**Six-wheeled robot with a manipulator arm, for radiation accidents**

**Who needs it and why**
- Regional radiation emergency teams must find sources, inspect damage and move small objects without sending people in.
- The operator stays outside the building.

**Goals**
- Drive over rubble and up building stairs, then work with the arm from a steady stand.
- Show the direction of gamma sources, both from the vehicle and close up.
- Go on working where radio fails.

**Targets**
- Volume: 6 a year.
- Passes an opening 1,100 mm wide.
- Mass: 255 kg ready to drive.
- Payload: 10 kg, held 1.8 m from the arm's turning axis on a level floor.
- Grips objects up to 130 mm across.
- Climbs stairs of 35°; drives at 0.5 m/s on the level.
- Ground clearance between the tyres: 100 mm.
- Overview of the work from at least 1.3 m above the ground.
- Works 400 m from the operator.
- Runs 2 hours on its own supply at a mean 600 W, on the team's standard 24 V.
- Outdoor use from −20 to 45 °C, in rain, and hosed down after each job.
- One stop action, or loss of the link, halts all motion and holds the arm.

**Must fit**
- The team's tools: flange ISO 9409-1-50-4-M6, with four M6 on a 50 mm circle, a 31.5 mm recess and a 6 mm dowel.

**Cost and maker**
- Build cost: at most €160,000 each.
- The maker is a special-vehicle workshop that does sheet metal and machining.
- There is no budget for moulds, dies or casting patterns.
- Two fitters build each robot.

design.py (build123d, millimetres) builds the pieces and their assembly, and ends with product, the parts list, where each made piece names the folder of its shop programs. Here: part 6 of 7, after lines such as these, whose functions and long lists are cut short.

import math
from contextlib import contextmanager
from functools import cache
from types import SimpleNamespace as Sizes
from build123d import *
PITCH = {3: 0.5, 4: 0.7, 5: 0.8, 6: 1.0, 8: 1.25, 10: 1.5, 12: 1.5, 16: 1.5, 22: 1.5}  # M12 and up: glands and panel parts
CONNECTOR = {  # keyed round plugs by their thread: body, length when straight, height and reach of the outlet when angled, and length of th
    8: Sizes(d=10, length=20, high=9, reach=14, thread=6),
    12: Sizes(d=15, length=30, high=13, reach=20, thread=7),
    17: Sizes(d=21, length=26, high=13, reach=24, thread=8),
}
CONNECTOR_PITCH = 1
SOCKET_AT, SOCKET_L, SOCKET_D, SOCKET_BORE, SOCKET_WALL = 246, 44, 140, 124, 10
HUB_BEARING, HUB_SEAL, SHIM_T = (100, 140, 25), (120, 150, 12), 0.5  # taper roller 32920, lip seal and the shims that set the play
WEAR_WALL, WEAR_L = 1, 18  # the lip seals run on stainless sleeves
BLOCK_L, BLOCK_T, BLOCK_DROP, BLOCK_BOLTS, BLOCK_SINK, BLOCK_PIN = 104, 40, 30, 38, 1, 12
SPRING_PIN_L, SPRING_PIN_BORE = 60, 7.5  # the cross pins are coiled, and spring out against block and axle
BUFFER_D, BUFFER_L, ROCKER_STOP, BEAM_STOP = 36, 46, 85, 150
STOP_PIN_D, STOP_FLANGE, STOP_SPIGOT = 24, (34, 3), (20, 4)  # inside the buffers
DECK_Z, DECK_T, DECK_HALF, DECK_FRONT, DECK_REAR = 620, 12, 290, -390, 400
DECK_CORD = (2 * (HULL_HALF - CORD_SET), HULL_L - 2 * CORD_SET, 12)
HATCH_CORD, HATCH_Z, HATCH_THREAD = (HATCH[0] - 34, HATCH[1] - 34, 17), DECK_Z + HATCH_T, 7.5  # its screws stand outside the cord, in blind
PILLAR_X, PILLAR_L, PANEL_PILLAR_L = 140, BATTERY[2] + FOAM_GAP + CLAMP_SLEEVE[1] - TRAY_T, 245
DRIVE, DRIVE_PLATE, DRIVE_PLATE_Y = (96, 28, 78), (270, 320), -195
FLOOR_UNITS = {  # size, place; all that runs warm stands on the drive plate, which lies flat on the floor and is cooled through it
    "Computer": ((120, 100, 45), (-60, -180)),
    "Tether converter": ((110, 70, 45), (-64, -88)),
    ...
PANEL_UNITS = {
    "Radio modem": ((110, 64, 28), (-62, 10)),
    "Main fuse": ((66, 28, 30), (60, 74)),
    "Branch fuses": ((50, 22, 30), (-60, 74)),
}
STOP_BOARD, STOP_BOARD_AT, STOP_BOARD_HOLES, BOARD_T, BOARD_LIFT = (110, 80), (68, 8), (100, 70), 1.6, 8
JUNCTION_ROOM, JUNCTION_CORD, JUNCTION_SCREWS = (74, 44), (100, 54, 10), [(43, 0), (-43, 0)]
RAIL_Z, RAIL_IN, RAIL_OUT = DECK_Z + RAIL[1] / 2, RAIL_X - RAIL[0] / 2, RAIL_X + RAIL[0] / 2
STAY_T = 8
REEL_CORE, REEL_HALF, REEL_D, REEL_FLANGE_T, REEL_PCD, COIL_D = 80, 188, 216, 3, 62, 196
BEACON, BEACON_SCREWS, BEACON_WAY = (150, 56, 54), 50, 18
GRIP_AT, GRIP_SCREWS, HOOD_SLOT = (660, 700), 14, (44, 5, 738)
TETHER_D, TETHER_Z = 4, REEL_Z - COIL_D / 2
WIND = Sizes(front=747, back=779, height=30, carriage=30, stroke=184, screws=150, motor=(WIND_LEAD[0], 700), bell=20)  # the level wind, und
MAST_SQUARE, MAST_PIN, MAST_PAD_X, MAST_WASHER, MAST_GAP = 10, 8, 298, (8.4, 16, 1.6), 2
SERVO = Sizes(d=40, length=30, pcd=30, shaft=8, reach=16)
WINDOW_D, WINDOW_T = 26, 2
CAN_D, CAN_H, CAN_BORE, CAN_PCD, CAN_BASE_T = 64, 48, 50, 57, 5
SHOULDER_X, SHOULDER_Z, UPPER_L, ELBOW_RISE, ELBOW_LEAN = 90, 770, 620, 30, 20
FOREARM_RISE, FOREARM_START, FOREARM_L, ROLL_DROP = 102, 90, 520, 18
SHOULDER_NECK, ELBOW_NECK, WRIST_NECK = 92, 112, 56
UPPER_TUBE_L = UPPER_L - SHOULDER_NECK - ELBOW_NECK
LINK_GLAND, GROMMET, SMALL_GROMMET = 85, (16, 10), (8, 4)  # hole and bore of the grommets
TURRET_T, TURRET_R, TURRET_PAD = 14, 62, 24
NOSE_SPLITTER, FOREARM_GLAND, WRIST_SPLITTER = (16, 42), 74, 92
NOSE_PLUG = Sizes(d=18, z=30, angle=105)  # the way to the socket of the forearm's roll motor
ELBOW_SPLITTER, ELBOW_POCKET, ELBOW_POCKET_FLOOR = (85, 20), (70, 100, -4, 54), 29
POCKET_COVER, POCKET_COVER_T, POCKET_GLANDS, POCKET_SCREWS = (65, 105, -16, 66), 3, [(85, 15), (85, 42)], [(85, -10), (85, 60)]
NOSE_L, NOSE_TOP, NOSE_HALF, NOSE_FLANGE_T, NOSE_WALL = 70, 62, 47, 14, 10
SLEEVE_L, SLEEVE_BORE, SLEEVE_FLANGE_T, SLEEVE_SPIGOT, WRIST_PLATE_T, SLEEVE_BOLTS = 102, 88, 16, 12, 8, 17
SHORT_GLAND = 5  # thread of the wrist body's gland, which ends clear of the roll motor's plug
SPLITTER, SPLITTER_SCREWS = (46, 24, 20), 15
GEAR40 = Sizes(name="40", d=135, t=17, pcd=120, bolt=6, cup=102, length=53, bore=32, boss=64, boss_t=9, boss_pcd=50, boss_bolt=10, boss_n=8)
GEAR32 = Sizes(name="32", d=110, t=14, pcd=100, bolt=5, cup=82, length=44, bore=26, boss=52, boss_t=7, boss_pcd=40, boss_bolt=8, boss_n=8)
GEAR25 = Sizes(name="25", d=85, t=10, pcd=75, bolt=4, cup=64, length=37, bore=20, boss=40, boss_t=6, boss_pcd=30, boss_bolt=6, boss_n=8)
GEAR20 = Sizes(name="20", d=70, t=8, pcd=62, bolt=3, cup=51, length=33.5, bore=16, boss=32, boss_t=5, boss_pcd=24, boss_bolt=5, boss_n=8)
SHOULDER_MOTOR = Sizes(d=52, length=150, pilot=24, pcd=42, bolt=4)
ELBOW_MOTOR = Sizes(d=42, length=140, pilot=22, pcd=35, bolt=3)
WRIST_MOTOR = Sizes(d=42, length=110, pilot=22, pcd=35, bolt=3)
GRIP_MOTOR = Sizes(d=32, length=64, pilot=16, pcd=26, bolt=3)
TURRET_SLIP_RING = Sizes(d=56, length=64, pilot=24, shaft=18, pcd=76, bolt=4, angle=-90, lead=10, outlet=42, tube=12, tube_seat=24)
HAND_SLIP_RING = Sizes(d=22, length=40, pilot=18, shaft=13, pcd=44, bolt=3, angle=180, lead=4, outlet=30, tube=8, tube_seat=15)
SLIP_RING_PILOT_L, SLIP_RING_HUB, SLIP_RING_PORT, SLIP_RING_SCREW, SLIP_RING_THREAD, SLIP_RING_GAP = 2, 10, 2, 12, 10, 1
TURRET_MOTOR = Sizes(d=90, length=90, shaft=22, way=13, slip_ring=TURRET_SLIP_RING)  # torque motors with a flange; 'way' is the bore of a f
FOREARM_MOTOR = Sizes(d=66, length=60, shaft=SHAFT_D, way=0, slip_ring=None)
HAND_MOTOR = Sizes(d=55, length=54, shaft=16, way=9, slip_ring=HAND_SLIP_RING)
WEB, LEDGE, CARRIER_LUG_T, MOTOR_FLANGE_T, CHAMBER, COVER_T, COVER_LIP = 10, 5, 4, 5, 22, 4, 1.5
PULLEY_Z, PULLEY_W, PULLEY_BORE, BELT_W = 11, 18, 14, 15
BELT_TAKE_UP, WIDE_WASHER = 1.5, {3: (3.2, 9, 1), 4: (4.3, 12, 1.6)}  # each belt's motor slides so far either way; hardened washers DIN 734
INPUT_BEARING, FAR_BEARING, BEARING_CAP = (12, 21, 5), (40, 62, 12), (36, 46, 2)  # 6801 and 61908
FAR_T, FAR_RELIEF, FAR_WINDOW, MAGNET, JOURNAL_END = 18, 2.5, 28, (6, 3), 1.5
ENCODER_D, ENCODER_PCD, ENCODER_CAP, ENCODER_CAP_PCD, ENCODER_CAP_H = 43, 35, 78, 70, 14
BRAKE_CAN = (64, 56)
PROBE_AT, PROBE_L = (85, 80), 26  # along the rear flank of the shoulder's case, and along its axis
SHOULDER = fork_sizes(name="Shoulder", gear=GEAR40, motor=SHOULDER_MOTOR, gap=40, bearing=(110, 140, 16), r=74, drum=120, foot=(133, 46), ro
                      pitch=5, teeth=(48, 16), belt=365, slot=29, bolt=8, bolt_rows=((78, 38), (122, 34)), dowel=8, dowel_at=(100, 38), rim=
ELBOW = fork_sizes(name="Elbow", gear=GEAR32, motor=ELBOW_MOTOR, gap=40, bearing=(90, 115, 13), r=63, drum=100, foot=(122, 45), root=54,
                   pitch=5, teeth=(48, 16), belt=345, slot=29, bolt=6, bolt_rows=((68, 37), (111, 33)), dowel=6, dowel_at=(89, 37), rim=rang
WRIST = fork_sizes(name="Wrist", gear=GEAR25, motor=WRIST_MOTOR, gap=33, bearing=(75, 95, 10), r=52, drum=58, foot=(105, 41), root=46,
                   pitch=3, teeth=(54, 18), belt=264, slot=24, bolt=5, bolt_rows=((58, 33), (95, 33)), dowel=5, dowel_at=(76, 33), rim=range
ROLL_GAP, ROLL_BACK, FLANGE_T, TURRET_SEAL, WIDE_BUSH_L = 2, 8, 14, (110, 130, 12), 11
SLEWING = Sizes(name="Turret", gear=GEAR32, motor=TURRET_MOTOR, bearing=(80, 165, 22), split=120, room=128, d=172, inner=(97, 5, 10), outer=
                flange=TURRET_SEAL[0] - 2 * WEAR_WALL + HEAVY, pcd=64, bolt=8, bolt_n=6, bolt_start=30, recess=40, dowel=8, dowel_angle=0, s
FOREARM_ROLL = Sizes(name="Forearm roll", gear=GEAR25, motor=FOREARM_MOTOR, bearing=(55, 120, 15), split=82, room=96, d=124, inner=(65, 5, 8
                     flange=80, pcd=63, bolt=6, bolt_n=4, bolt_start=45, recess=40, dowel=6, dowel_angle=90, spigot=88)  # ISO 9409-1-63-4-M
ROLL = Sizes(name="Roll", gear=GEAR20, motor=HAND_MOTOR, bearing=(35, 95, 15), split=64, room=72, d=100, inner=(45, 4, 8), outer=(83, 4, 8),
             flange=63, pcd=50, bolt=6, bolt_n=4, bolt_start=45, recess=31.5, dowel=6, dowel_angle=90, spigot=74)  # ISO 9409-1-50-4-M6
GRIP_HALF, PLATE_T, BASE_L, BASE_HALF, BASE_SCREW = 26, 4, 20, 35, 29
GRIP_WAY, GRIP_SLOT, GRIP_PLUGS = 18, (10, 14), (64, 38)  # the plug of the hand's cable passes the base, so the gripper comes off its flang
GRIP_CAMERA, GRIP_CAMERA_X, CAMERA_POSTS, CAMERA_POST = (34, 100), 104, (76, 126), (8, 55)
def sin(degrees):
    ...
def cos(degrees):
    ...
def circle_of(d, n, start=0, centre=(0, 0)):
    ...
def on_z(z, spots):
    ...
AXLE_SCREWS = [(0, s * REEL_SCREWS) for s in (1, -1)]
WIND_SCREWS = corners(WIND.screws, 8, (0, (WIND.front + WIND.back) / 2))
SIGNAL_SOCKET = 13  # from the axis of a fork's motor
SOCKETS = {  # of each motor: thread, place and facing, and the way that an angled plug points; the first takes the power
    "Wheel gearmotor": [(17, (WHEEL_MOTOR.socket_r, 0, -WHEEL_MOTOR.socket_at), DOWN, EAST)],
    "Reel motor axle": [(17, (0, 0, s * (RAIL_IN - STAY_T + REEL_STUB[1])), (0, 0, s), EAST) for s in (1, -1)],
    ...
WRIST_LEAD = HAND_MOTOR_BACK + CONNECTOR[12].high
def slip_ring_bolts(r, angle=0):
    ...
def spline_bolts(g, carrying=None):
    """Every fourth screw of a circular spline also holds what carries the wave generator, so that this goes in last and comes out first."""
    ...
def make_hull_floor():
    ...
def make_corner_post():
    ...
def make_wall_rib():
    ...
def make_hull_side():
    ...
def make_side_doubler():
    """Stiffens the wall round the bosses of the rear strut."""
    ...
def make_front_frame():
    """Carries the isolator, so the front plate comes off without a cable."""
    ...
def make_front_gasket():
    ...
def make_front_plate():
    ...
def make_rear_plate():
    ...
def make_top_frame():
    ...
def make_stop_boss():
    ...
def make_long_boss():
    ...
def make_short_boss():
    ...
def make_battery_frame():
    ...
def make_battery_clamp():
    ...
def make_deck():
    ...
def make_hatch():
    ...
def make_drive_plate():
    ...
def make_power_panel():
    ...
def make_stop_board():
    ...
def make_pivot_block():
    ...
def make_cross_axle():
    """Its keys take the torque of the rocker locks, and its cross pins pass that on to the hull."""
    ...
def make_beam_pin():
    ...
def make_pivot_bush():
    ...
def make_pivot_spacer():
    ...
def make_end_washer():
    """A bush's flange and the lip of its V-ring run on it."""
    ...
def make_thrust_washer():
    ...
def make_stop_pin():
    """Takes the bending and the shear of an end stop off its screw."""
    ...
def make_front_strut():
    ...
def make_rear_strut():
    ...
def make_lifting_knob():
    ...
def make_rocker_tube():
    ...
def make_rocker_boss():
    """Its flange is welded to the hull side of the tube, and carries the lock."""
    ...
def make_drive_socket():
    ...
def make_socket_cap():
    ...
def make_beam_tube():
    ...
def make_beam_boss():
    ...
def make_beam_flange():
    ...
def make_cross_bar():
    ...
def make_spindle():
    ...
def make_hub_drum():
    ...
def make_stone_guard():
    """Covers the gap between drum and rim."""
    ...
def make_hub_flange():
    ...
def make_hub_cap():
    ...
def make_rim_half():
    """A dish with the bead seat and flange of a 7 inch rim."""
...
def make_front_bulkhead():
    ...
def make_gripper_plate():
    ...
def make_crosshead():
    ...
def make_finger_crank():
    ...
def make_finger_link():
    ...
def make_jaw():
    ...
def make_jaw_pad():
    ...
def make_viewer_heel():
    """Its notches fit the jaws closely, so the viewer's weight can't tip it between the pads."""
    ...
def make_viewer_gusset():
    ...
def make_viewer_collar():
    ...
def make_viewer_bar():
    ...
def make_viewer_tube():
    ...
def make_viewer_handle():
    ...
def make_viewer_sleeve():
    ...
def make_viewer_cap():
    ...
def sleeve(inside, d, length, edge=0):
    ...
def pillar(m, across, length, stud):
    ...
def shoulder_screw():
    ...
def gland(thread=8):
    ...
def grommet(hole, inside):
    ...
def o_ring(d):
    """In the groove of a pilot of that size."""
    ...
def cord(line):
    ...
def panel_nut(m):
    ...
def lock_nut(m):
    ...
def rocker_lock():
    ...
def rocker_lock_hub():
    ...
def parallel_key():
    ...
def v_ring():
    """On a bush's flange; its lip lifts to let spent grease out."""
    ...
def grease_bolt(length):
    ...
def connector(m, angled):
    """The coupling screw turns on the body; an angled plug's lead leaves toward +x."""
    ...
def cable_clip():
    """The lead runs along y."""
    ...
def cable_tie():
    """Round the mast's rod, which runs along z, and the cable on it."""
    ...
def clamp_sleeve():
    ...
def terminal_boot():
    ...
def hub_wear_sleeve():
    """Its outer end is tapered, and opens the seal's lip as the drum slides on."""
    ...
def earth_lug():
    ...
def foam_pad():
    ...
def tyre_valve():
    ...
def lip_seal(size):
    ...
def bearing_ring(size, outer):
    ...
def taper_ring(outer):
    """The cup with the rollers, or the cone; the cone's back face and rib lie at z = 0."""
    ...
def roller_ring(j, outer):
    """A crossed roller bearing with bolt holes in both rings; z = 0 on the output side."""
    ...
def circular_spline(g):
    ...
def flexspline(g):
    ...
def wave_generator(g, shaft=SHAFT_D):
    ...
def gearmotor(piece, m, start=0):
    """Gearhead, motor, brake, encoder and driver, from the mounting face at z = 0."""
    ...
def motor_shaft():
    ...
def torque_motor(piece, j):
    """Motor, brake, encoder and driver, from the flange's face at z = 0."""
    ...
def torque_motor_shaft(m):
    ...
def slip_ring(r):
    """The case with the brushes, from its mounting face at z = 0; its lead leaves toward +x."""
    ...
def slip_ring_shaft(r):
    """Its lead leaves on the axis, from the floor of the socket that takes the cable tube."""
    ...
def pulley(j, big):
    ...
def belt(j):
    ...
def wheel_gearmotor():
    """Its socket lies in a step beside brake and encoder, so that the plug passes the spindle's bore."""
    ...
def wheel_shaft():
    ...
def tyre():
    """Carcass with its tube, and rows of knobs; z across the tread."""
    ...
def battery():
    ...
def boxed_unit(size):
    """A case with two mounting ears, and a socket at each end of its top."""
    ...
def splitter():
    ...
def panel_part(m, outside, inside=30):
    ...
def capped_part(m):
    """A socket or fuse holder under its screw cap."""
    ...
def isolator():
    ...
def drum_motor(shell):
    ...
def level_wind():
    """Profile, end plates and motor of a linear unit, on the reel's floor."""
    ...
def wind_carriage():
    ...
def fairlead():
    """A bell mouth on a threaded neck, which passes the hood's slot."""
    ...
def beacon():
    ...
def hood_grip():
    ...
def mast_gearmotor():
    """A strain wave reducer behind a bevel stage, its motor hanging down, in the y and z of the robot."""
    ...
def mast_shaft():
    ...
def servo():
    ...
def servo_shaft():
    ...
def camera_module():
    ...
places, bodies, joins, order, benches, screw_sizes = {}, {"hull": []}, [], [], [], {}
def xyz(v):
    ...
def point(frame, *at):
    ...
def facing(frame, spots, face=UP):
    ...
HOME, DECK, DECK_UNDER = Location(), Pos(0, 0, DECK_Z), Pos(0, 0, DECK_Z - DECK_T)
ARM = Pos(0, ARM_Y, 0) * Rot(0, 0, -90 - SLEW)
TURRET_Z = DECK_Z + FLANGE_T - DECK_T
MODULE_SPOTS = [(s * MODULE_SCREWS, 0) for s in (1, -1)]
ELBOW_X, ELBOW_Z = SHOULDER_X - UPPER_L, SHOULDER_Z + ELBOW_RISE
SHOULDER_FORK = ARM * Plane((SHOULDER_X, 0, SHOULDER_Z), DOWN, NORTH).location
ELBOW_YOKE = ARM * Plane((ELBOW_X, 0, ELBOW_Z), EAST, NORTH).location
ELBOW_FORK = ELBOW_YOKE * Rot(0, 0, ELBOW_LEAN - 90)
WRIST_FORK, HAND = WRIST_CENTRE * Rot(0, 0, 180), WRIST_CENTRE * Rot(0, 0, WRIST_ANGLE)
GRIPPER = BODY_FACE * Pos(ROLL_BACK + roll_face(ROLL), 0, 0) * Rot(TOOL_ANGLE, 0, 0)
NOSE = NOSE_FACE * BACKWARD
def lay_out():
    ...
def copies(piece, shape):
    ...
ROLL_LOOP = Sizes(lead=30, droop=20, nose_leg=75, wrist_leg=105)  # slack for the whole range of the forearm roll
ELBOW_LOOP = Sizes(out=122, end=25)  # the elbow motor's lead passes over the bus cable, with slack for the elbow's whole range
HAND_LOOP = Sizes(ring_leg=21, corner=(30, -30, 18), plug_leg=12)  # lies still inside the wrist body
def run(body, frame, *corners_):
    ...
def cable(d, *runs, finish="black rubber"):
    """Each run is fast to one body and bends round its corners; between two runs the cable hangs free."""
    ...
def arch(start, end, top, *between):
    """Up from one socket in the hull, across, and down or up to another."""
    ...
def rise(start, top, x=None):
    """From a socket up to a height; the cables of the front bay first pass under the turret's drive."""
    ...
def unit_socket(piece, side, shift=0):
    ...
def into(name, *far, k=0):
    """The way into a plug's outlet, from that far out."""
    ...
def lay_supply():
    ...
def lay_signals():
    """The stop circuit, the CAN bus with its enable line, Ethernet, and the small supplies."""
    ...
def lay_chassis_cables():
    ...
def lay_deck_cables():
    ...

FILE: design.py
def lay_arm_cables():
    """One bus cable runs up the arm, with a branch to each motor's driver. It crosses the turret and the gripper roll by slip rings.
    Sleeves, glands and grommets are threaded with the crimp contacts alone, which then snap into their plug or go on the terminal strip."""
    def arm(*spots):
        return [point(ARM, *spot) for spot in spots]

    base, (knee, port) = TURRET_Z + TURRET_PAD, into("Turret slip ring", 25)
    cable(6, arch(unit_socket("CAN hub", -1, 7), into("Turret motor")[0], 385))
    cable(TURRET_SLIP_RING.lead, run("hull", HOME, *rise(unit_socket("Terminal strip", -1), port[2]), knee, port))
    cable(TURRET_SLIP_RING.lead, run("turret", HOME, *into("Turret slip ring shaft"), *arm((0, 0, base))))
    for motor, j, body, frame in (("Shoulder", SHOULDER, "turret", SHOULDER_FORK), ("Elbow", ELBOW, "forearm", ELBOW_FORK), ("Wrist pitch", WRIST, "wrist", WRIST_FORK)):
        board = -j.gap - FAR_T - BOARD_T
        low = board - ENCODER_CAP_H - 17
        cable(4, run(body, HOME, point(frame, 0, 0, board), point(frame, 0, 0, low), point(frame, 22, 0, low), *into(motor + " motor", 7, k=1)))
    side, z = -SPLITTER[0] / 2, base + 14
    cable(6, run("turret", HOME, *arm((6, side, z), (6, SHOULDER.seat - SHOULDER_MOTOR.length - CONNECTOR[12].high, z)), *into("Shoulder motor", 10)))
    probe = facing(SHOULDER_FORK, *probe_spot(SHOULDER))[0]
    cable(3, run("turret", HOME, point(probe, 0, 0, PROBE_L), point(probe, 0, 0, PROBE_L + 45), *arm((-30, 42, z), (0, 42, z), (0, -side, z))))
    x, (way_x, way_y) = ELBOW_X + ELBOW_NECK + UPPER_TUBE_L - LINK_GLAND, ELBOW_SPLITTER
    cable(10, run("turret", ARM, (-5, side, z), (-5, -110, z), (SHOULDER_X + 8, -110, z + 20), (SHOULDER_X + 8, -110, SHOULDER_Z - 15)),
          run("upper arm", HOME, *arm((x + 75, -110, SHOULDER_Z + 40), (x, -110, SHOULDER_Z), (x, 0, SHOULDER_Z)), *[point(ELBOW_YOKE, a, way_y + 5, b) for a, b in ((ELBOW_NECK + 100, 0), (way_x, 0), (way_x, ELBOW.gap - 1))]))

    def round_elbow(gland, out, end, *between):
        x, y = POCKET_GLANDS[gland]
        return run("upper arm", ELBOW_YOKE, *between, (x, y, 0), (x, y, -out), (end, 0, -out))

    cable(6, round_elbow(1, ELBOW_LOOP.out, ELBOW_LOOP.end, (way_x + 7, way_y, ELBOW.gap - 1), (way_x + 7, way_y, 22)), run("forearm", HOME, *into("Elbow motor", 2)))
    can, clear = ELBOW.top + COVER_T + BRAKE_CAN[1] / 2, 35
    out = -SIGNAL_SOCKET - CONNECTOR[8].reach - clear
    cable(4, run("forearm", HOME, *[point(ELBOW_FORK, ELBOW.centres, y, can) for y in (8 - BRAKE_CAN[0] / 2, out)], *into("Elbow motor", clear, k=2)))
    (high, along), top, gland = NOSE_SPLITTER, NOSE_HALF + SPLITTER[2] + 8, NOSE_L + FOREARM_GLAND
    x = NOSE_L + FOREARM_L - LINK_GLAND
    cable(10, round_elbow(0, 108, 8, (*POCKET_GLANDS[0], ELBOW.gap - 1)),
          run("forearm", NOSE, *[(ROLL_DROP, y, z) for y, z in ((-108, x + 160), (-108, x), (0, x), (-6, gland), (top + 38, gland))], (high, top + 38, along + 4), (high, top, along + 4)))
    cable(5, run("forearm", HOME, point(NOSE, high + 2, top, along), point(NOSE, high + 2, top + 22, along), *into("Forearm roll motor", 36)))
    # Power and signals cross the forearm roll in a loop of 380; wrapped half round the joint at either end of its range, it still bends on 5 diameters.
    side, droop = -WRIST.foot[1], ROLL_LOOP.droop
    outlet = side - SPLITTER[2] - 8
    for offset in (3, -3):
        knee = ROLL_LOOP.lead + offset * math.tan(math.radians(droop / 2))
        cable(6, run("forearm", NOSE * Pos(high + offset, top, along - 4), (0, 0, 0), (0, knee, 0), (-ROLL_LOOP.nose_leg * sin(droop), knee + ROLL_LOOP.nose_leg * cos(droop), 0)),
              run("wrist", WRIST_FORK, (WRIST_SPLITTER, outlet - ROLL_LOOP.wrist_leg, offset), (WRIST_SPLITTER, outlet, offset)))

    def under_wrist(dx, low):
        return [point(WRIST_FORK, WRIST_SPLITTER + dx, side - 10, z) for z in (-SPLITTER[0] / 2, -low)]

    cable(5, run("wrist", HOME, *under_wrist(5, WRIST_MOTOR.length - WRIST.seat + CONNECTOR[12].high), *into("Wrist pitch motor")))
    face = WRIST_NECK + WRIST_PLATE_T + SLEEVE_L
    x = face - WRIST_LEAD
    cable(6, run("wrist", HOME, *under_wrist(-5, 97), point(WRIST_FORK, 40, 0, -97), point(WRIST_FORK, 0, 0, -97)),
          run("hand", HOME, point(HAND, x - 24, 0, -97), point(HAND, x, 0, -97), *into("Gripper roll motor")))
    # The slip ring's lead, loose cores in a braid, goes half round its case to the roll motor's second socket.
    corner = point(places["Roll slip ring"][0], *HAND_LOOP.corner)
    cable(HAND_SLIP_RING.lead, run("hand", HOME, *into("Roll slip ring", HAND_LOOP.ring_leg)[::-1], corner, *into("Gripper roll motor", HAND_LOOP.plug_leg, k=1)))
    x, loop = BASE_L - 3, 23
    out = -GRIP_MOTOR.d / 2 - 1 - CONNECTOR[12].length - loop
    cable(6, run("gripper", HOME, *into("Roll slip ring shaft"), *[point(GRIPPER, x, y, 0) for y in (0, out)], *into("Grip motor", loop)))
    x, z, out = GRIP_CAMERA_X - GRIP_CAMERA[1] / 2, GRIP_HALF + PLATE_T + CAMERA_POST[1] + GRIP_CAMERA[0] / 2, 24
    y = -GRIP_MOTOR.d / 2 - 1 - CONNECTOR[8].length - out
    cable(4, run("gripper", HOME, *[point(GRIPPER, *at) for at in ((x, 0, z), (x - 22, -6, z), (GRIP_PLUGS[1], y, GRIP_HALF + 24))], *into("Grip motor", out, k=1)))


def lay_cables():
    lay_supply()
    lay_signals()
    lay_chassis_cables()
    lay_deck_cables()
    lay_arm_cables()


# ================================================================ what each piece is
WHITE, GREY, PALE_GREY = "#e4e0d8 paint", "#85878c paint", "#a9acab paint"
BAR, SHEET = "aluminium 6061-T6", "aluminium 5052-H32"
MADE = [  # material, finish, pieces
    (SHEET, WHITE, ["Hull floor", "Hull side", "Side doubler", "Front frame", "Front plate", "Rear plate", "Top frame", "Battery frame", "Hatch", "Camera lid", "Pocket cover"]),
    (BAR, WHITE, ["Corner post", "Wall rib", "Long boss", "Stop boss", "Short boss", "Deck", "Front strut", "Rear strut", "Lifting knob", "Socket cap", "Cross bar", "Rail", "Stay", "Junction box",
                  "Mast bracket", "Mast drive rod", "Mast guide rod", "Mast head", "Mast rest", "Pan housing", "Pedestal", "Camera yoke", "Camera case", "Detector base", "Detector can",
                  "Turret", "Shoulder case", "Shoulder cover", "Elbow hub", "Elbow yoke", "Elbow case", "Elbow cover", "Elbow cheek", "Brake can", "Encoder cap",
                  "Upper arm tube", "Forearm tube", "Forearm nose", "Wrist yoke", "Wrist hub", "Wrist case", "Wrist cover", "Wrist cheek", "Wrist plate", "Wrist body", "Viewer sleeve",
                  "Forearm roll housing", "Roll housing", "Pulley cap", "Elbow bearing cap", "Rocker tube", "Rocker boss", "Drive socket", "Beam tube", "Beam boss", "Beam flange"]),
    (BAR, "#5d5852 anodised aluminium", ["Hub drum", "Shoulder hub", "Shoulder cheek", "Gripper base", "Jaw"]),
    (BAR, "#8d8680 anodised aluminium", ["Shoulder bearing cap", "Viewer cap"]),
    (BAR, "anodised aluminium", ["Pivot block", "Pivot spacer", "Drive plate", "Power panel", "Battery clamp", "Hub cap", "Turret housing", "Motor bulkhead", "Front bulkhead", "Crosshead",
                                 "Shoulder carrier", "Elbow carrier", "Wrist carrier"]),
    (BAR, "polished aluminium", ["Gripper plate"]),
    (BAR, GREY, ["Viewer heel", "Viewer collar", "Viewer bar", "Viewer tube", "Viewer handle", "Viewer gusset"]),
    ("aluminium 7075-T6", "anodised aluminium", ["Spindle", "Hub flange", "Turret flange", "Forearm roll flange", "Roll flange"]),
    (SHEET, "polished aluminium", ["Rim half"]),
    (SHEET, "aluminium", ["Reel flange"]),
    (SHEET, "#5d5852 anodised aluminium", ["Stone guard"]),
    (SHEET, PALE_GREY, ["Reel floor", "Hood front", "Hood side", "Hood back"]),
    ("stainless steel 303", "stainless steel", ["Cross axle", "Beam pin", "End washer", "Thrust washer", "Stop pin", "Input shaft"]),
    ("stainless steel 304", "stainless steel", ["Turret cable tube", "Roll cable tube"]),
    (BAR, "#2b2927 anodised aluminium", ["Finger crank", "Finger link"]),
    ("phosphor bronze", "bronze", ["Pivot bush"]),
    ("rubber NBR", "black rubber", ["Jaw pad", "Front gasket"]),
    ("FR4", "green plastic", ["Stop board", "Encoder board"]),
]
STANDARD = {"Cap": "ISO4762", "Button": "ISO7380", "Countersunk": "ISO10642", "Set": "ISO4026"}


def tapped(m, spots, depth):
    return [{"male": False, "d": m, "pitch": PITCH[m], "from": list(p), "to": [p[0], p[1], p[2] + depth]} for p in spots]


def threaded(m, length):
    return [{"male": True, "d": m, "pitch": PITCH[m], "from": [0, 0, 0], "to": [0, 0, -length]}]


def socket_threads(piece):
    return [{"male": False, "d": m, "pitch": CONNECTOR_PITCH, "from": list(spot), "to": xyz(Vector(spot) - Vector(face) * CONNECTOR[m].thread)} for m, spot, face, _ in SOCKETS.get(piece, [])]


def plug_thread(m):
    return [{"male": True, "d": m, "pitch": CONNECTOR_PITCH, "from": [0, 0, 0], "to": [0, 0, -CONNECTOR[m].thread]}]


def bought(name, finish, grams, material="steel", threads=None):
    return {"bought": name, "finish": finish, "material": material, "grams": grams, **({"threads": threads} if threads else {})}


def piece_list():
    pieces = {name: {"folder": name.lower().replace(" ", "_"), "material": material, "finish": finish} for material, finish, names in MADE for name in names}
    pieces.update({"Deck camera " + part: {**pieces["Camera " + part], "finish": GREY} for part in ("case", "lid")})
    pieces["Shoulder bearing cap"]["folder"] = "bearing_cap"
    pieces["Wrist bearing cap"] = {**pieces["Shoulder bearing cap"], "finish": "anodised aluminium"}
    pieces.update({name: {"bought": f"{STANDARD[kind]} M{m}x{length}" + ("" if dry else " with thread lock"), "finish": "zinc steel"} for name, (kind, m, length, dry) in screw_sizes.items()})
    pieces.update({name: {"bought": "ISO2338 " + name.split()[1]} for name in places if name.startswith("Dowel")})

    def unit(first, second, name, finish, grams, threads=None, more_threads=None):
        pieces[first], pieces[second] = bought(name, finish, grams[0], threads=(threads or []) + socket_threads(first)), bought(name, "steel", grams[1], threads=more_threads)

    for name, sold_as, grams in (("Wheel", "taper roller bearing 32920, 100 x 140 x 25", (420, 720)), ("Shoulder", "ball bearing 61822-2RS, 110 x 140 x 16", (290, 210)),
                                 ("Elbow", "ball bearing 61818-2RS, 90 x 115 x 13", (165, 115)), ("Wrist", "ball bearing 61815-2RS, 75 x 95 x 10", (88, 62)),
                                 ("Far", "ball bearing 61908-2RS, 40 x 62 x 12", (70, 45)), ("Input", "ball bearing 61801-2RS, 12 x 21 x 5", (4, 2)),
                                 ("Turret", "crossed roller bearing RU124, sealed, 80 x 165 x 22", (1600, 1000)), ("Roll", "crossed roller bearing RU66, sealed, 35 x 95 x 15", (400, 220)),
                                 ("Forearm roll", "crossed roller bearing RU85, sealed, 55 x 120 x 15", (660, 340))):
        unit(name + " bearing outer ring", name + " bearing inner ring", sold_as, "blackened steel" if name.lower().endswith("roll") else "steel", grams)
    # The inner rings of RU66 and RU85 are ordered with plain bolt holes in place of threads
    for g, grams in ((GEAR40, (790, 270, 640)), (GEAR32, (420, 150, 320)), (GEAR25, (180, 90, 150)), (GEAR20, (110, 55, 115))):
        name = f"strain wave reducer CSG-{g.name}-160-2A, size {g.name}, 160:1"
        pieces["Circular spline " + g.name] = bought(name, "steel", grams[0], threads=tapped(g.bolt, on_z(0, spline_bolts(g)), -g.t))
        pieces["Flexspline " + g.name] = bought(name, "steel", grams[1])
        pieces.update({piece: bought(name, "steel", grams[2]) for piece in places if piece.endswith("generator " + g.name)})
    for j, watts, torque, gearhead, holding, grams in ((SHOULDER, 200, 2.1, 3.7, 3.7, 1500), (ELBOW, 150, 1.1, 3, 2, 950), (WRIST, 100, 0.35, 3, 0.8, 600)):  # torques are at the gearhead's shaft
        name = f"brushless motor 24 V {watts} W, {torque} N m at the shaft, with planetary gearhead {gearhead}:1, brake {holding} N m, encoder and built-in driver with STO"
        piece = j.name + " pitch" * (j is WRIST) + " motor"
        unit(piece, piece + " shaft", name, "black paint", (grams, 22), tapped(j.motor.bolt, on_z(0, circle_of(j.motor.pcd, 4)), 8))
    for joint, m, watts, torque, holding, grams in (("Turret", TURRET_MOTOR, 100, 2.1, 4, (1500, 50)), ("Forearm roll", FOREARM_MOTOR, 100, 1.0, 2.2, (680, 20)), ("Gripper roll", HAND_MOTOR, 60, 0.42, 1, (420, 28))):
        name = f"{'hollow-shaft ' * bool(m.way)}torque motor 24 V {watts} W, {torque} N m, with brake {holding} N m, multi-turn absolute encoder and built-in driver with STO"
        r = m.slip_ring
        unit(joint + " motor", joint + " motor shaft", name, "black paint", grams, r and tapped(r.bolt, on_z(m.length, slip_ring_bolts(r, r.angle)), -SLIP_RING_THREAD))
    for j, amps, grams in ((SLEWING, 40, (335, 15)), (ROLL, 15, (42, 8))):
        r = j.motor.slip_ring
        name = f"flanged slip ring {r.d} x {r.length} with leads, two ways of {amps} A and ten gold ways of 2 A for CAN, enable and 100 Mbit Ethernet"
        unit(j.name + " slip ring", j.name + " slip ring shaft", name, "black paint", grams)
    gripping = "brushless motor 24 V 30 W with gearhead 50:1, encoder, built-in driver with STO, lead screw Tr10x2 and nut"
    unit("Grip motor", "Grip lead screw", gripping, "black paint", (280, 50), tapped(GRIP_MOTOR.bolt, on_z(0, circle_of(GRIP_MOTOR.pcd, 4, 45)), 8))
    pieces["Grip nut"] = bought(gripping, "bronze", 28, "bronze")
    unit("Wheel gearmotor", "Wheel gearmotor shaft", "brushless motor 24 V 500 W, 4800 rpm, 0.95 N m, with planetary gearbox 160:1, 120 N m at the shaft and 200 at most, brake 1.5 N m and encoder", "black paint", (3900, 300))
    unit("Rocker lock", "Rocker lock hub", "sealed spring-applied tooth brake 24 V, 400 N m, 40 W to release and 10 W to stay open", "black paint", (2000, 600))
    unit("Mast gearmotor", "Mast gearmotor shaft", "brushless motor 24 V 40 W with brake, encoder, built-in driver with STO, bevel stage 10:1 and strain wave reducer, size 17, 120:1", WHITE, (1250, 60))
    unit("Servo", "Servo shaft", "geared servo actuator 24 V 10 W 2 N m with absolute encoder, built-in driver and slip ring, sealed", WHITE, (150, 12), tapped(3, on_z(0, circle_of(SERVO.pcd, 3)), -7))
    end = RAIL_IN - STAY_T
    unit("Reel motor axle", "Reel motor drum", "drum motor 24 V 120 W 80 x 376 with gearbox 20:1, brake, encoder, built-in driver with STO and slip ring for 1000 V, three ways", "steel", (2200, 1800),
         tapped(5, on_z(end, AXLE_SCREWS), -11) + tapped(5, on_z(-end, AXLE_SCREWS), 11), tapped(5, on_z(REEL_HALF, circle_of(REEL_PCD, 4)), -12) + tapped(5, on_z(-REEL_HALF, circle_of(REEL_PCD, 4)), 12))
    unit("Level wind", "Level wind carriage", "covered linear unit, stroke 368, lead screw Tr12x3, with motor 24 V 20 W, encoder and built-in driver", "anodised aluminium", (1300, 120),
         tapped(5, on_z(0, WIND_SCREWS), 10), [{"male": False, "d": 16, "pitch": PITCH[16], "from": [0, WIND.back, TETHER_Z - DECK_Z], "to": [0, WIND.front + 5, TETHER_Z - DECK_Z]}])
    for j in (SHOULDER, ELBOW, WRIST):
        pieces[j.name + " belt"] = bought(f"toothed belt HTD {j.belt}-{j.pitch}M-{BELT_W}, {j.pitch} mm pitch", "black rubber", 20, "rubber CR")
        pieces.update({f"Pulley {n}T": bought(f"toothed pulley HTD {j.pitch}M-{BELT_W}, {n} teeth, D bore", "aluminium", round((n * j.pitch) ** 2 / 280), "aluminium") for n in j.teeth})
    pieces.update({
        "Tyre": bought("knobby tyre 16x8-7 with tube", "black rubber", 3000, "rubber NR"),
        "Tyre valve": bought("tube valve stem with cap, for a hole of 8.5", "black rubber", 10, "rubber NR"),
        "Wheel shim": bought("shim set 100 x 116, 0.1 to 0.8", "steel", 10),
        "Hub seal": bought("lip seal 120 x 150 x 12", "black rubber", 90, "rubber NBR"),
        "Hub wear sleeve": bought("ground stainless wear sleeve 118 x 120 x 18, with lead-in taper", "stainless steel", 53, "stainless steel 304"),
        "Turret wear sleeve": bought("ground stainless wear sleeve 108 x 110 x 14", "stainless steel", 38, "stainless steel 304"),
        "Turret seal": bought("lip seal 110 x 130 x 12", "black rubber", 60, "rubber NBR"),
        "Hub O-ring": {"bought": "ORING 136x2.5"},
        "Cap O-ring": {"bought": "ORING 120x2.5"},
        "Viewer O-ring": {"bought": "ORING 81x2.5"},
        **{f"Wide washer M{m}": bought(f"thick wide washer DIN 7349, M{m}, hardened steel 300 HV", "zinc steel", grams) for m, grams in zip(WIDE_WASHER, (0.44, 1.24))},
        "Brake chopper": bought("brake chopper with resistor, 30 V 30 W, potted", "black plastic", 130, "aluminium"),
        "Viewer cushion": bought("self-adhesive ring of EPDM foam, 68 x 83 x 30", "black rubber", 9, "foam"),
        "Viewer switch": bought("sealed latching push button M12x1.5", "black plastic", 12, "PA6", threaded(12, 8)),
        "Viewer antenna": bought("stub antenna 868 MHz, M12x1.5", "black plastic", 12, "ASA", threaded(12, 8)),
        **{name + " seal": bought(f"sealing cord 3 mm, {metres} m, joined to a ring", "black rubber", round(9 * metres), "rubber EPDM") for name, metres in (("Deck", 2.1), ("Hatch", 1.15), ("Junction", 0.29))},
        "Buffer": bought("rubber sleeve 24 x 36 x 43, 80 Shore A", "black rubber", 30, "rubber EPDM"),
        **{f"Lock nut M{m}": {"bought": f"ISO7040 M{m}"} for m in (6, 10)},
        "Fairlead": bought("bell-mouth cable guide M16x1.5, bore 6, radius 20, polished", "stainless steel", 150, "stainless steel 304", threaded(16, WIND.back - WIND.front - 5)),
        "Service socket": bought("sealed panel socket M16x1.5 with screw cap", "#d9cdb4 plastic", 25, "PBT-GF30", threaded(16, 12)),
        "Deck socket": bought("sealed panel socket M12x1.5, keyed, with screw cap", "#d9cdb4 plastic", 14, "PBT-GF30", threaded(12, 12)),
        "Fuse holder": bought("sealed panel fuse holder M16x1.5 with screw cap, and fuse 5 x 20, 5 A", "#d9cdb4 plastic", 20, "PBT-GF30", threaded(16, 12)),
        **{f"{kind} connector M{m}": bought(f"sealed {kind.lower()} cable connector M{m}x1, keyed, crimp contacts for {amps} A and signals", "black plastic", grams, "PA6", plug_thread(m))
           for kind in ("Straight", "Angled") for m, amps, grams in ((8, 4, 5), (12, 16, 14), (17, 30, 28))},
        "Tether connector": bought("sealed angled cable connector M17x1, keyed apart, 1000 V, two poles and earth", "orange plastic", 28, "PA6", plug_thread(17)),
        "Connector bush": bought("sealing bush 14.5 x 18.6 x 5", "black rubber", 1, "rubber EPDM"),
        "Cable clip": bought("self-adhesive cable clip for 5 mm", "white plastic", 1, "PA6"),
        "Cable tie": bought("cable tie 2.5 x 100, UV-stabilised, cut flush", "white plastic", 0.3, "PA6"),
        "Breather": bought("breather M12x1.5 with hood", "white plastic", 8, "PA6", threaded(12, 8)),
        "V-ring": bought("V-ring seal VA-55", "black rubber", 5, "rubber NBR"),
        "Spring pin": bought(f"coiled spring pin ISO 8750, {BLOCK_PIN} x {SPRING_PIN_L}, hardened stainless", "stainless steel", 32, "stainless steel 420"),
        "Parallel key": bought("parallel key DIN 6885 B, 12 x 8 x 32", "stainless steel", 24, "stainless steel 316"),
        **{f"Grease bolt M10x{length}": bought(f"drilled hexagon bolt M10x{length} with grease nipple DIN 71412 and thread lock", "zinc steel", 14 + round(0.5 * length), threads=threaded(10, length))
           for length in (25, 40)},
        "Terminal boot": bought("insulating boot for a battery post and its lug", "black rubber", 8, "rubber EPDM"),
        "Clamp sleeve": bought("PVC heat-shrink busbar sleeve, wall 1, 250 long", "black plastic", 27, "PVC"),
        "Grommet": bought("cable grommet 10 x 16", "black rubber", 2, "rubber EPDM"),
        "Small grommet": bought("cable grommet 4 x 8", "black rubber", 1, "rubber EPDM"),
        "Cable bush": bought("cable bush 4 x 8.3 x 11", "black rubber", 1, "rubber EPDM"),
        "Wide cable bush": bought("cable bush 6 x 10.3 x 11", "black rubber", 1, "rubber EPDM"),
        "Cable gland": bought("cable gland M16x1.5 for 5 to 10 mm", "nickel brass", 22, "brass", threaded(16, 8)),
        "Short cable gland": bought(f"cable gland M16x1.5 for 5 to 10 mm, thread {SHORT_GLAND} long", "nickel brass", 20, "brass", threaded(16, SHORT_GLAND)),
        "Temperature probe": bought("screw-in temperature probe Pt100, M12x1.5", "brass", 30, "brass", threaded(12, 8)),
        "Vent plug": bought("membrane vent M12x1.5", "grey plastic", 4, "PA6", threaded(12, 8)),
        "Isolator switch": bought("battery isolator switch 24 V 150 A, M22", "chrome", 140, "brass", threaded(22, 14)),
        "Stop button": bought("emergency stop button 22 mm, two break contacts", "red plastic", 60, "PA6", threaded(22, 14)),
        "Antenna": bought("puck antenna 2.4 GHz and 868 MHz, M16", WHITE, 70, "ASA", threaded(16, 14)),
        **{f"Panel nut M{m}": bought(f"panel nut M{m}x1.5", "nickel brass", m // 3, "brass", tapped(m, [(0, 0, 0)], 4)) for m in (16, 22)},
        "Beacon": bought("LED beacon 12 V 6 W, with plug-in lead", "#17409a plastic", 300, "PC", tapped(5, [(s * BEACON_SCREWS, 0, 0) for s in (1, -1)], 12)),
        "Hood grip": bought("ledge handle 48 x 52", "black plastic", 25, "PA6-GF30", tapped(4, [(s * GRIP_SCREWS, 0, 0) for s in (1, -1)], 10)),
        "Tether coil": bought("tether cable 4 mm for 1000 V, 2 x 0.5 mm2 inside an earth braid, aramid and TPU sheath, 500 m, wound", "black rubber", 10500, "TPU"),
        "Battery": bought("sealed lithium iron phosphate battery 12.8 V 60 Ah, 125 A, for two in series, with heater, protection circuit and vent port", "dark grey plastic", 7500, "ABS"),
        **{name: bought(f"hexagon pillar M8 x {length}, male and female", "aluminium", round(0.39 * length), "aluminium", threaded(8, 14) + tapped(8, [(0, 0, length)], -16))
           for name, length in (("Battery pillar", PILLAR_L), ("Panel pillar", PANEL_PILLAR_L))},
        "Battery pad": bought("self-adhesive pad of EPDM foam, 200 x 30 x 6", "black rubber", 6, "foam"),
        "Earth lug": bought("flag cable lug M6 for 4 mm2", "tinned copper", 4, "copper"),
        "Camera post": bought("hexagon pillar M4 x 55, male and female", "stainless steel", 23, "stainless steel 303", threaded(4, 8) + tapped(4, [(0, 0, CAMERA_POST[1])], -8)),
        "Board pillar": bought("hexagon pillar M3 x 8, male and female", "brass", 2, "brass", threaded(3, 4) + tapped(3, [(0, 0, BOARD_LIFT)], -6)),
        "Wheel drive": bought("servo drive 24 V 30 A, 60 A peak, CANopen with switched terminator, STO, and two brake outputs that STO cuts", "black paint", 330, "aluminium"),
        "Computer": bought("fanless computer 24 V 30 W with PoE switch, CAN, tilt sensor, watchdog relay and two relay outputs", "dark grey paint", 800, "aluminium"),
        "Radio modem": bought("radio modem 2.4 GHz and 868 MHz, 12 V 6 W, for an outside antenna", "grey paint", 260, "aluminium"),
        "Line contactor": bought("contactor 24 V 150 A with mirror contact, coil 6 W", "black plastic", 400, "PBT-GF30"),
        "Main contactor": bought("contactor 24 V 150 A with mirror contact and blow-out magnets, coil 6 W", "black plastic", 400, "PBT-GF30"),
        "Precharge resistor": bought("precharge resistor 1 ohm 50 W in an aluminium case, with thermal fuse", "aluminium", 40, "aluminium"),
        "Safety relay": bought("safety relay 24 V 2.5 W, two channels, four contacts, monitored reset and feedback loop", "yellow plastic", 200, "PA6"),
        "CAN hub": bought("CAN hub 24 V 30 A, ten ways, each with terminator, enable line and electronic fuse", "grey paint", 220, "aluminium"),
        "Terminal strip": bought("terminal strip 24 V 40 A, with terminals for CAN and enable, and two Ethernet couplers", "grey plastic", 90, "PA6"),
        "Main fuse": bought("main fuse 125 A in its holder", "black plastic", 120, "PBT-GF30"),
        "Branch fuses": bought("blade fuse holder, two ways, with fuses 30 A and 5 A", "black plastic", 40, "PBT-GF30"),
        "Tether converter": bought("isolated DC converter and charger for lithium iron phosphate, 800 V to fixed 28 V 600 W, with input fuse and power-line modem", "aluminium", 750, "aluminium"),
        "Bus block": bought("fused bus block 24 V 150 A, 16 ways, with minus bar", "black plastic", 350, "PBT-GF30"),
        "Splitter": bought("sealed cable splitter 24 V 40 A with an electronic fuse and a CAN repeater for each branch, and keyed sockets", "#d9cdb4 plastic", 45, "PBT-GF30"),
        "Shoulder screw": bought("shoulder screw ISO 7379 8 x 16, M6, with thread lock", "stainless steel", 14, "stainless steel 303", threaded(6, 11)),
        "Mast washer": {"bought": "ISO7089 M8"},
        "Encoder magnet": {"bought": "MAGNET 6x3 diametric"},
        "Camera window": bought("glass window 25.7 x 2", "#14161c plastic", 3, "glass"),
        "Camera module": bought("zoom camera module 3 W, PoE", "black plastic", 95, "ABS", tapped(3, on_z(0, MODULE_SPOTS), 7)),
        "Gripper camera": bought("sealed tube camera 3 W, PoE, with lamp ring", "#7d746c anodised aluminium", 160, "aluminium", tapped(4, [(x - GRIP_CAMERA_X, 0, 0) for x in CAMERA_POSTS], 10)),
        "Search detector": bought("gamma search detector 24 V 1 W, four elements in a shield", "black plastic", 450, "ABS"),
        "Collimated detector": bought("two-channel collimated gamma detector with cells 7.2 V, charger for 24 V and radio 868 MHz", "dark grey paint", 1900, "aluminium"),
    })
    return pieces


if __name__ == "__main__":
    lay_out()
    assembly = Compound(children=[
        *copies("Hull floor", make_hull_floor()),  # Hull floor
        *copies("Battery frame", make_battery_frame()),  # Battery frame
        *copies("Corner post", make_corner_post()),  # Corner post
        *copies("Hull side", make_hull_side()),  # Hull side
        *copies("Side doubler", make_side_doubler()),  # Side doubler
        *copies("Rear plate", make_rear_plate()),  # Rear plate
        *copies("Front frame", make_front_frame()),  # Front frame
        *copies("Front gasket", make_front_gasket()),  # Front gasket
        *copies("Front plate", make_front_plate()),  # Front plate
        *copies("Wall rib", make_wall_rib()),  # Wall rib
        *copies("Top frame", make_top_frame()),  # Top frame
        *copies("Long boss", make_long_boss()),  # Long boss
        *copies("Stop boss", make_stop_boss()),  # Stop boss
        *copies("Short boss", make_short_boss()),  # Short boss
        *copies("Pivot block", make_pivot_block()),  # Pivot block
        *copies("Cross axle", make_cross_axle()),  # Cross axle
        *copies("Beam pin", make_beam_pin()),  # Beam pin
        *copies("Pivot spacer", make_pivot_spacer()),  # Pivot spacer
        *copies("Front strut", make_front_strut()),  # Front strut
        *copies("Rear strut", make_rear_strut()),  # Rear strut
        *copies("Lifting knob", make_lifting_knob()),  # Lifting knob
        *copies("Stop pin", make_stop_pin()),  # Stop pin
        *copies("Rocker tube", make_rocker_tube()),  # Rocker tube
        *copies("Rocker boss", make_rocker_boss()),  # Rocker boss
        *copies("Drive socket", make_drive_socket()),  # Drive socket
        *copies("Pivot bush", make_pivot_bush()),  # Pivot bush
        *copies("Spindle", make_spindle()),  # Spindle
        *copies("Hub drum", make_hub_drum()),  # Hub drum
        *copies("Stone guard", make_stone_guard()),  # Stone guard
        *copies("Hub flange", make_hub_flange()),  # Hub flange
        *copies("Hub cap", make_hub_cap()),  # Hub cap
        *copies("Socket cap", make_socket_cap()),  # Socket cap
        *copies("End washer", make_end_washer()),  # End washer
        *copies("Thrust washer", make_thrust_washer()),  # Thrust washer
        *copies("Beam tube", make_beam_tube()),  # Beam tube
        *copies("Beam boss", make_beam_boss()),  # Beam boss
        *copies("Beam flange", make_beam_flange()),  # Beam flange
        *copies("Cross bar", make_cross_bar()),  # Cross bar
        *copies("Stay", make_stay()),  # Stay
        *copies("Drive plate", make_drive_plate()),  # Drive plate
        *copies("Battery clamp", make_battery_clamp()),  # Battery clamp
        *copies("Power panel", make_power_panel()),  # Power panel
        *copies("Stop board", make_stop_board()),  # Stop board
        *copies("Deck", make_deck()),  # Deck

        *copies("Turret flange", make_turret_flange()),  # Turret flange
        *copies("Turret cable tube", make_turret_cable_tube()),  # Turret cable tube
        *copies("Turret housing", make_turret_housing()),  # Turret housing
        *copies("Junction box", make_junction_box()),  # Junction box
        *copies("Pedestal", make_pedestal()),  # Pedestal
        *copies("Mast rest", make_mast_rest()),  # Mast rest
        *copies("Rail", make_rail()),  # Rail
        *copies("Pan housing", make_pan_housing()),  # Pan housing
        *copies("Detector can", make_detector_can()),  # Detector can
        *copies("Detector base", make_detector_base()),  # Detector base
        *copies("Hatch", make_hatch()),  # Hatch
        *copies("Deck camera case", make_camera_case()),  # Deck camera case
        *copies("Deck camera lid", make_camera_lid()),  # Deck camera lid
        *copies("Reel floor", make_reel_floor()),  # Reel floor
        *copies("Reel flange", make_reel_flange()),  # Reel flange
        *copies("Hood front", make_hood_front()),  # Hood front
        *copies("Hood back", make_hood_back()),  # Hood back
        *copies("Hood side", make_hood_side()),  # Hood side
        *copies("Rim half", make_rim_half()),  # Rim half
        *copies("Mast bracket", make_mast_bracket()),  # Mast bracket
        *copies("Mast guide rod", make_mast_guide_rod()),  # Mast guide rod
        *copies("Mast drive rod", make_mast_drive_rod()),  # Mast drive rod
        *copies("Mast head", make_mast_head()),  # Mast head
        *copies("Camera yoke", make_camera_yoke()),  # Camera yoke
        *copies("Camera case", make_camera_case()),  # Camera case
        *copies("Camera lid", make_camera_lid()),  # Camera lid
        *copies("Turret", make_turret()),  # Turret
        *copies("Shoulder cheek", make_shoulder_cheek()),  # Shoulder cheek
        *copies("Shoulder hub", make_shoulder_hub()),  # Shoulder hub
        *copies("Upper arm tube", make_upper_arm_tube()),  # Upper arm tube
        *copies("Elbow hub", make_elbow_hub()),  # Elbow hub
        *copies("Pocket cover", make_pocket_cover()),  # Pocket cover
        *copies("Shoulder case", make_shoulder_case()),  # Shoulder case
        *copies("Shoulder carrier", make_shoulder_carrier()),  # Shoulder carrier
        *copies("Input shaft", make_input_shaft()),  # Input shaft
        *copies("Shoulder cover", make_shoulder_cover()),  # Shoulder cover
        *copies("Shoulder bearing cap", make_bearing_cap()),  # Shoulder bearing cap
        *copies("Elbow bearing cap", make_elbow_bearing_cap()),  # Elbow bearing cap
        *copies("Wrist bearing cap", make_bearing_cap()),  # Wrist bearing cap
        *copies("Pulley cap", make_pulley_cap()),  # Pulley cap
        *copies("Encoder board", make_encoder_board()),  # Encoder board
        *copies("Encoder cap", make_encoder_cap()),  # Encoder cap
        *copies("Elbow yoke", make_elbow_yoke()),  # Elbow yoke
        *copies("Elbow cheek", make_elbow_cheek()),  # Elbow cheek
        *copies("Forearm tube", make_forearm_tube()),  # Forearm tube
        *copies("Forearm nose", make_forearm_nose()),  # Forearm nose
        *copies("Elbow case", make_elbow_case()),  # Elbow case
        *copies("Elbow carrier", make_elbow_carrier()),  # Elbow carrier
        *copies("Elbow cover", make_elbow_cover()),  # Elbow cover
        *copies("Brake can", make_brake_can()),  # Brake can
        *copies("Forearm roll housing", make_forearm_roll_housing()),  # Forearm roll housing
        *copies("Forearm roll flange", make_forearm_roll_flange()),  # Forearm roll flange
        *copies("Roll housing", make_roll_housing()),  # Roll housing
        *copies("Roll flange", make_roll_flange()),  # Roll flange
        *copies("Roll cable tube", make_roll_cable_tube()),  # Roll cable tube
        *copies("Wrist yoke", make_wrist_yoke()),  # Wrist yoke
        *copies("Wrist cheek", make_wrist_cheek()),  # Wrist cheek
        *copies("Wrist hub", make_wrist_hub()),  # Wrist hub
        *copies("Wrist case", make_wrist_case()),  # Wrist case
        *copies("Wrist carrier", make_wrist_carrier()),  # Wrist carrier
        *copies("Wrist cover", make_wrist_cover()),  # Wrist cover
        *copies("Wrist plate", make_wrist_plate()),  # Wrist plate
        *copies("Wrist body", make_wrist_body()),  # Wrist body
        *copies("Gripper base", make_gripper_base()),  # Gripper base
        *copies("Gripper plate", make_gripper_plate()),  # Gripper plate
        *copies("Finger crank", make_finger_crank()),  # Finger crank
        *copies("Finger link", make_finger_link()),  # Finger link
        *copies("Motor bulkhead", make_motor_bulkhead()),  # Motor bulkhead
        *copies("Crosshead", make_crosshead()),  # Crosshead
        *copies("Front bulkhead", make_front_bulkhead()),  # Front bulkhead
        *copies("Jaw", make_jaw()),  # Jaw
        *copies("Jaw pad", make_jaw_pad()),  # Jaw pad
        *copies("Viewer heel", make_viewer_heel()),  # Viewer heel
        *copies("Viewer tube", make_viewer_tube()),  # Viewer tube
        *copies("Viewer bar", make_viewer_bar()),  # Viewer bar
        *copies("Viewer collar", make_viewer_collar()),  # Viewer collar
        *copies("Viewer handle", make_viewer_handle()),  # Viewer handle
        *copies("Viewer gusset", make_viewer_gusset()),  # Viewer gusset
        *copies("Viewer sleeve", make_viewer_sleeve()),  # Viewer sleeve
        *copies("Viewer cap", make_viewer_cap()),  # Viewer cap
        *copies("Buffer", sleeve(STOP_PIN_D + 0.1, BUFFER_D, BUFFER_L - STOP_FLANGE[1], 1)),  # Buffer
        *copies("Rocker lock", rocker_lock()),  # Rocker lock
        *copies("Rocker lock hub", rocker_lock_hub()),  # Rocker lock hub
        *copies("Parallel key", parallel_key()),  # Parallel key
        *copies("V-ring", v_ring()),  # V-ring
        *copies("Grease bolt M10x25", grease_bolt(25)),  # Grease bolt M10x25
        *copies("Grease bolt M10x40", grease_bolt(40)),  # Grease bolt M10x40
        *copies("Lock nut M6", lock_nut(6)),  # Lock nut M6
        *copies("Lock nut M10", lock_nut(10)),  # Lock nut M10
        *copies("Cable gland", gland()),  # Cable gland
        *copies("Short cable gland", gland(SHORT_GLAND)),  # Short cable gland
        *copies("Vent plug", panel_part(12, [(17, 0), (17, 6)], 8)),  # Vent plug
        *copies("Temperature probe", panel_part(12, [(18, 0), (18, 7), (14, 7), (14, PROBE_L)], 8)),  # Temperature probe
        *copies("Hub seal", lip_seal(HUB_SEAL)),  # Hub seal
        *copies("Hub wear sleeve", hub_wear_sleeve()),  # Hub wear sleeve
        *copies("Wheel bearing outer ring", taper_ring(True)),  # Wheel bearing outer ring
        *copies("Wheel bearing inner ring", taper_ring(False)),  # Wheel bearing inner ring
        *copies("Wheel shim", sleeve(HUB_BEARING[0] + 0.2, 116, SHIM_T)),  # Wheel shim
        *copies("Wheel gearmotor", wheel_gearmotor()),  # Wheel gearmotor
        *copies("Wheel gearmotor shaft", wheel_shaft()),  # Wheel gearmotor shaft
        *copies("Hub O-ring", o_ring(HUB_BEARING[1])),  # Hub O-ring
        *copies("Cap O-ring", o_ring(SOCKET_BORE)),  # Cap O-ring
        *copies("Wheel drive", boxed_unit(DRIVE)),  # Wheel drive
        *copies("Splitter", splitter()),  # Splitter
        *copies("Isolator switch", isolator()),  # Isolator switch
        *copies("Panel nut M22", panel_nut(22)),  # Panel nut M22
        *copies("Earth lug", earth_lug()),  # Earth lug
        *copies("Battery", battery()),  # Battery
        *copies("Battery pad", foam_pad()),  # Battery pad
        *copies("Clamp sleeve", clamp_sleeve()),  # Clamp sleeve
        *copies("Terminal boot", terminal_boot()),  # Terminal boot
        *copies("Battery pillar", pillar(8, 13, PILLAR_L, 14)),  # Battery pillar
        *copies("Panel pillar", pillar(8, 13, PANEL_PILLAR_L, 14)),  # Panel pillar
        *copies("Computer", boxed_unit(FLOOR_UNITS["Computer"][0])),  # Computer
        *copies("Radio modem", boxed_unit(PANEL_UNITS["Radio modem"][0])),  # Radio modem
        *copies("Line contactor", boxed_unit(FLOOR_UNITS["Line contactor"][0])),  # Line contactor
        *copies("Main contactor", boxed_unit(FLOOR_UNITS["Main contactor"][0])),  # Main contactor
        *copies("Precharge resistor", boxed_unit(FLOOR_UNITS["Precharge resistor"][0])),  # Precharge resistor
        *copies("Safety relay", boxed_unit(FLOOR_UNITS["Safety relay"][0])),  # Safety relay
        *copies("CAN hub", boxed_unit(FLOOR_UNITS["CAN hub"][0])),  # CAN hub
        *copies("Terminal strip", boxed_unit(FLOOR_UNITS["Terminal strip"][0])),  # Terminal strip
        *copies("Main fuse", boxed_unit(PANEL_UNITS["Main fuse"][0])),  # Main fuse
        *copies("Branch fuses", boxed_unit(PANEL_UNITS["Branch fuses"][0])),  # Branch fuses
        *copies("Tether converter", boxed_unit(FLOOR_UNITS["Tether converter"][0])),  # Tether converter
        *copies("Bus block", boxed_unit(FLOOR_UNITS["Bus block"][0])),  # Bus block
        *copies("Board pillar", pillar(3, 5.5, BOARD_LIFT, 4)),  # Board pillar
        *copies("Deck seal", cord(DECK_CORD)),  # Deck seal
        *copies("Turret seal", lip_seal(TURRET_SEAL)),  # Turret seal
        *copies("Turret wear sleeve", sleeve(TURRET_SEAL[0] - 2 * WEAR_WALL, TURRET_SEAL[0], FLANGE_T, 0.3)),  # Turret wear sleeve
        *copies("Turret bearing outer ring", roller_ring(SLEWING, True)),  # Turret bearing outer ring
        *copies("Turret bearing inner ring", roller_ring(SLEWING, False)),  # Turret bearing inner ring
        *copies("Flexspline 32", flexspline(GEAR32)),  # Flexspline 32
        *copies("Turret motor", torque_motor("Turret motor", SLEWING)),  # Turret motor
        *copies("Turret motor shaft", torque_motor_shaft(SLEWING.motor)),  # Turret motor shaft
        *copies("Turret slip ring", slip_ring(TURRET_SLIP_RING)),  # Turret slip ring
        *copies("Turret slip ring shaft", slip_ring_shaft(TURRET_SLIP_RING)),  # Turret slip ring shaft
        *copies("Wave generator 32", wave_generator(GEAR32)),  # Wave generator 32
        *copies("Hollow wave generator 32", wave_generator(GEAR32, TURRET_MOTOR.shaft)),  # Hollow wave generator 32
        *copies("Circular spline 32", circular_spline(GEAR32)),  # Circular spline 32
        *copies("Junction seal", cord(JUNCTION_CORD)),  # Junction seal
        *copies("Service socket", capped_part(16)),  # Service socket
        *copies("Fuse holder", capped_part(16)),  # Fuse holder
        *copies("Deck socket", capped_part(12)),  # Deck socket
        *copies("Straight connector M8", connector(8, False)),  # Straight connector M8
        *copies("Straight connector M12", connector(12, False)),  # Straight connector M12
        *copies("Straight connector M17", connector(17, False)),  # Straight connector M17
        *copies("Angled connector M8", connector(8, True)),  # Angled connector M8
        *copies("Angled connector M12", connector(12, True)),  # Angled connector M12
        *copies("Angled connector M17", connector(17, True)),  # Angled connector M17
        *copies("Tether connector", connector(17, True)),  # Tether connector
        *copies("Connector bush", sleeve(CONNECTOR[12].d - 0.5, NOSE_PLUG.d + 0.6, 5, 0.3)),  # Connector bush
        *copies("Cable clip", cable_clip()),  # Cable clip
        *copies("Cable tie", cable_tie()),  # Cable tie
        *copies("Breather", panel_part(12, [(17, 0), (17, 4), (26, 4), (26, 14), (22, 16)], 8)),  # Breather
        *copies("Servo", servo()),  # Servo
        *copies("Servo shaft", servo_shaft()),  # Servo shaft
        *copies("Search detector", sleeve(0, CAN_BORE - 0.3, CAN_H - 5.5, 1)),  # Search detector
        *copies("Hatch seal", cord(HATCH_CORD)),  # Hatch seal
        *copies("Camera window", sleeve(0, WINDOW_D - 0.3, WINDOW_T)),  # Camera window
        *copies("Camera module", camera_module()),  # Camera module
        *copies("Cable bush", sleeve(SMALL_GROMMET[1], SERVO.shaft + 0.3, 11, 0.5)),  # Cable bush
        *copies("Wide cable bush", sleeve(6, ROLL.way + 0.3, WIDE_BUSH_L, 0.5)),  # Wide cable bush
        *copies("Stop button", panel_part(22, [(30, 0), (30, 10), (20, 10), (20, 18), (40, 18), (40, 25), (30, 31)], 45)),  # Stop button
        *copies("Antenna", panel_part(16, [(50, 0), (50, 10), (34, 24)], 14)),  # Antenna
        *copies("Panel nut M16", panel_nut(16)),  # Panel nut M16
        *copies("Grommet", grommet(*GROMMET)),  # Grommet
        *copies("Reel motor axle", drum_motor(False)),  # Reel motor axle
        *copies("Reel motor drum", drum_motor(True)),  # Reel motor drum
        *copies("Tether coil", sleeve(REEL_CORE, COIL_D, 2 * REEL_HALF)),  # Tether coil
        *copies("Level wind", level_wind()),  # Level wind
        *copies("Level wind carriage", wind_carriage()),  # Level wind carriage
        *copies("Fairlead", fairlead()),  # Fairlead
        *copies("Beacon", beacon()),  # Beacon
        *copies("Hood grip", hood_grip()),  # Hood grip
        *copies("Tyre", tyre()),  # Tyre
        *copies("Tyre valve", tyre_valve()),  # Tyre valve
        *copies("Mast washer", sleeve(*MAST_WASHER)),  # Mast washer
        *copies("Shoulder screw", shoulder_screw()),  # Shoulder screw
        *copies("Mast gearmotor", mast_gearmotor()),  # Mast gearmotor
        *copies("Mast gearmotor shaft", mast_shaft()),  # Mast gearmotor shaft
        *copies("Far bearing outer ring", bearing_ring(FAR_BEARING, True)),  # Far bearing outer ring
        *copies("Far bearing inner ring", bearing_ring(FAR_BEARING, False)),  # Far bearing inner ring
        *copies("Encoder magnet", sleeve(0, *MAGNET, 0.2)),  # Encoder magnet
        *copies("Flexspline 40", flexspline(GEAR40)),  # Flexspline 40
        *copies("Circular spline 40", circular_spline(GEAR40)),  # Circular spline 40
        *copies("Shoulder bearing outer ring", bearing_ring(SHOULDER.bearing, True)),  # Shoulder bearing outer ring
        *copies("Shoulder bearing inner ring", bearing_ring(SHOULDER.bearing, False)),  # Shoulder bearing inner ring
        *copies("Shoulder motor", gearmotor("Shoulder motor", SHOULDER_MOTOR)),  # Shoulder motor
        *copies("Shoulder motor shaft", motor_shaft()),  # Shoulder motor shaft
        *copies("Input bearing outer ring", bearing_ring(INPUT_BEARING, True)),  # Input bearing outer ring
        *copies("Input bearing inner ring", bearing_ring(INPUT_BEARING, False)),  # Input bearing inner ring
        *copies("Wave generator 40", wave_generator(GEAR40)),  # Wave generator 40
        *copies("Pulley 48T", pulley(SHOULDER, True)),  # Pulley 48T
        *copies("Pulley 16T", pulley(SHOULDER, False)),  # Pulley 16T
        *copies("Shoulder belt", belt(SHOULDER)),  # Shoulder belt
        *copies("Small grommet", grommet(*SMALL_GROMMET)),  # Small grommet
        *copies("Elbow bearing outer ring", bearing_ring(ELBOW.bearing, True)),  # Elbow bearing outer ring
        *copies("Elbow bearing inner ring", bearing_ring(ELBOW.bearing, False)),  # Elbow bearing inner ring
        *copies("Elbow motor", gearmotor("Elbow motor", ELBOW_MOTOR)),  # Elbow motor
        *copies("Elbow motor shaft", motor_shaft()),  # Elbow motor shaft
        *copies("Elbow belt", belt(ELBOW)),  # Elbow belt
        *copies("Brake chopper", sleeve(0, BRAKE_CAN[0] - 16.3, BRAKE_CAN[1] - 6, 1)),  # Brake chopper
        *copies("Wide washer M4", sleeve(*WIDE_WASHER[4])),  # Wide washer M4
        *copies("Wide washer M3", sleeve(*WIDE_WASHER[3])),  # Wide washer M3
        *copies("Forearm roll motor", torque_motor("Forearm roll motor", FOREARM_ROLL)),  # Forearm roll motor
        *copies("Forearm roll motor shaft", torque_motor_shaft(FOREARM_ROLL.motor)),  # Forearm roll motor shaft
        *copies("Forearm roll bearing outer ring", roller_ring(FOREARM_ROLL, True)),  # Forearm roll bearing outer ring
        *copies("Forearm roll bearing inner ring", roller_ring(FOREARM_ROLL, False)),  # Forearm roll bearing inner ring
        *copies("Flexspline 25", flexspline(GEAR25)),  # Flexspline 25
        *copies("Circular spline 25", circular_spline(GEAR25)),  # Circular spline 25
        *copies("Wave generator 25", wave_generator(GEAR25)),  # Wave generator 25
        *copies("Hollow wave generator 20", wave_generator(GEAR20, HAND_MOTOR.shaft)),  # Hollow wave generator 20
        *copies("Circular spline 20", circular_spline(GEAR20)),  # Circular spline 20
        *copies("Roll bearing outer ring", roller_ring(ROLL, True)),  # Roll bearing outer ring
        *copies("Roll bearing inner ring", roller_ring(ROLL, False)),  # Roll bearing inner ring
        *copies("Flexspline 20", flexspline(GEAR20)),  # Flexspline 20
        *copies("Wrist bearing outer ring", bearing_ring(WRIST.bearing, True)),  # Wrist bearing outer ring
        *copies("Wrist bearing inner ring", bearing_ring(WRIST.bearing, False)),  # Wrist bearing inner ring
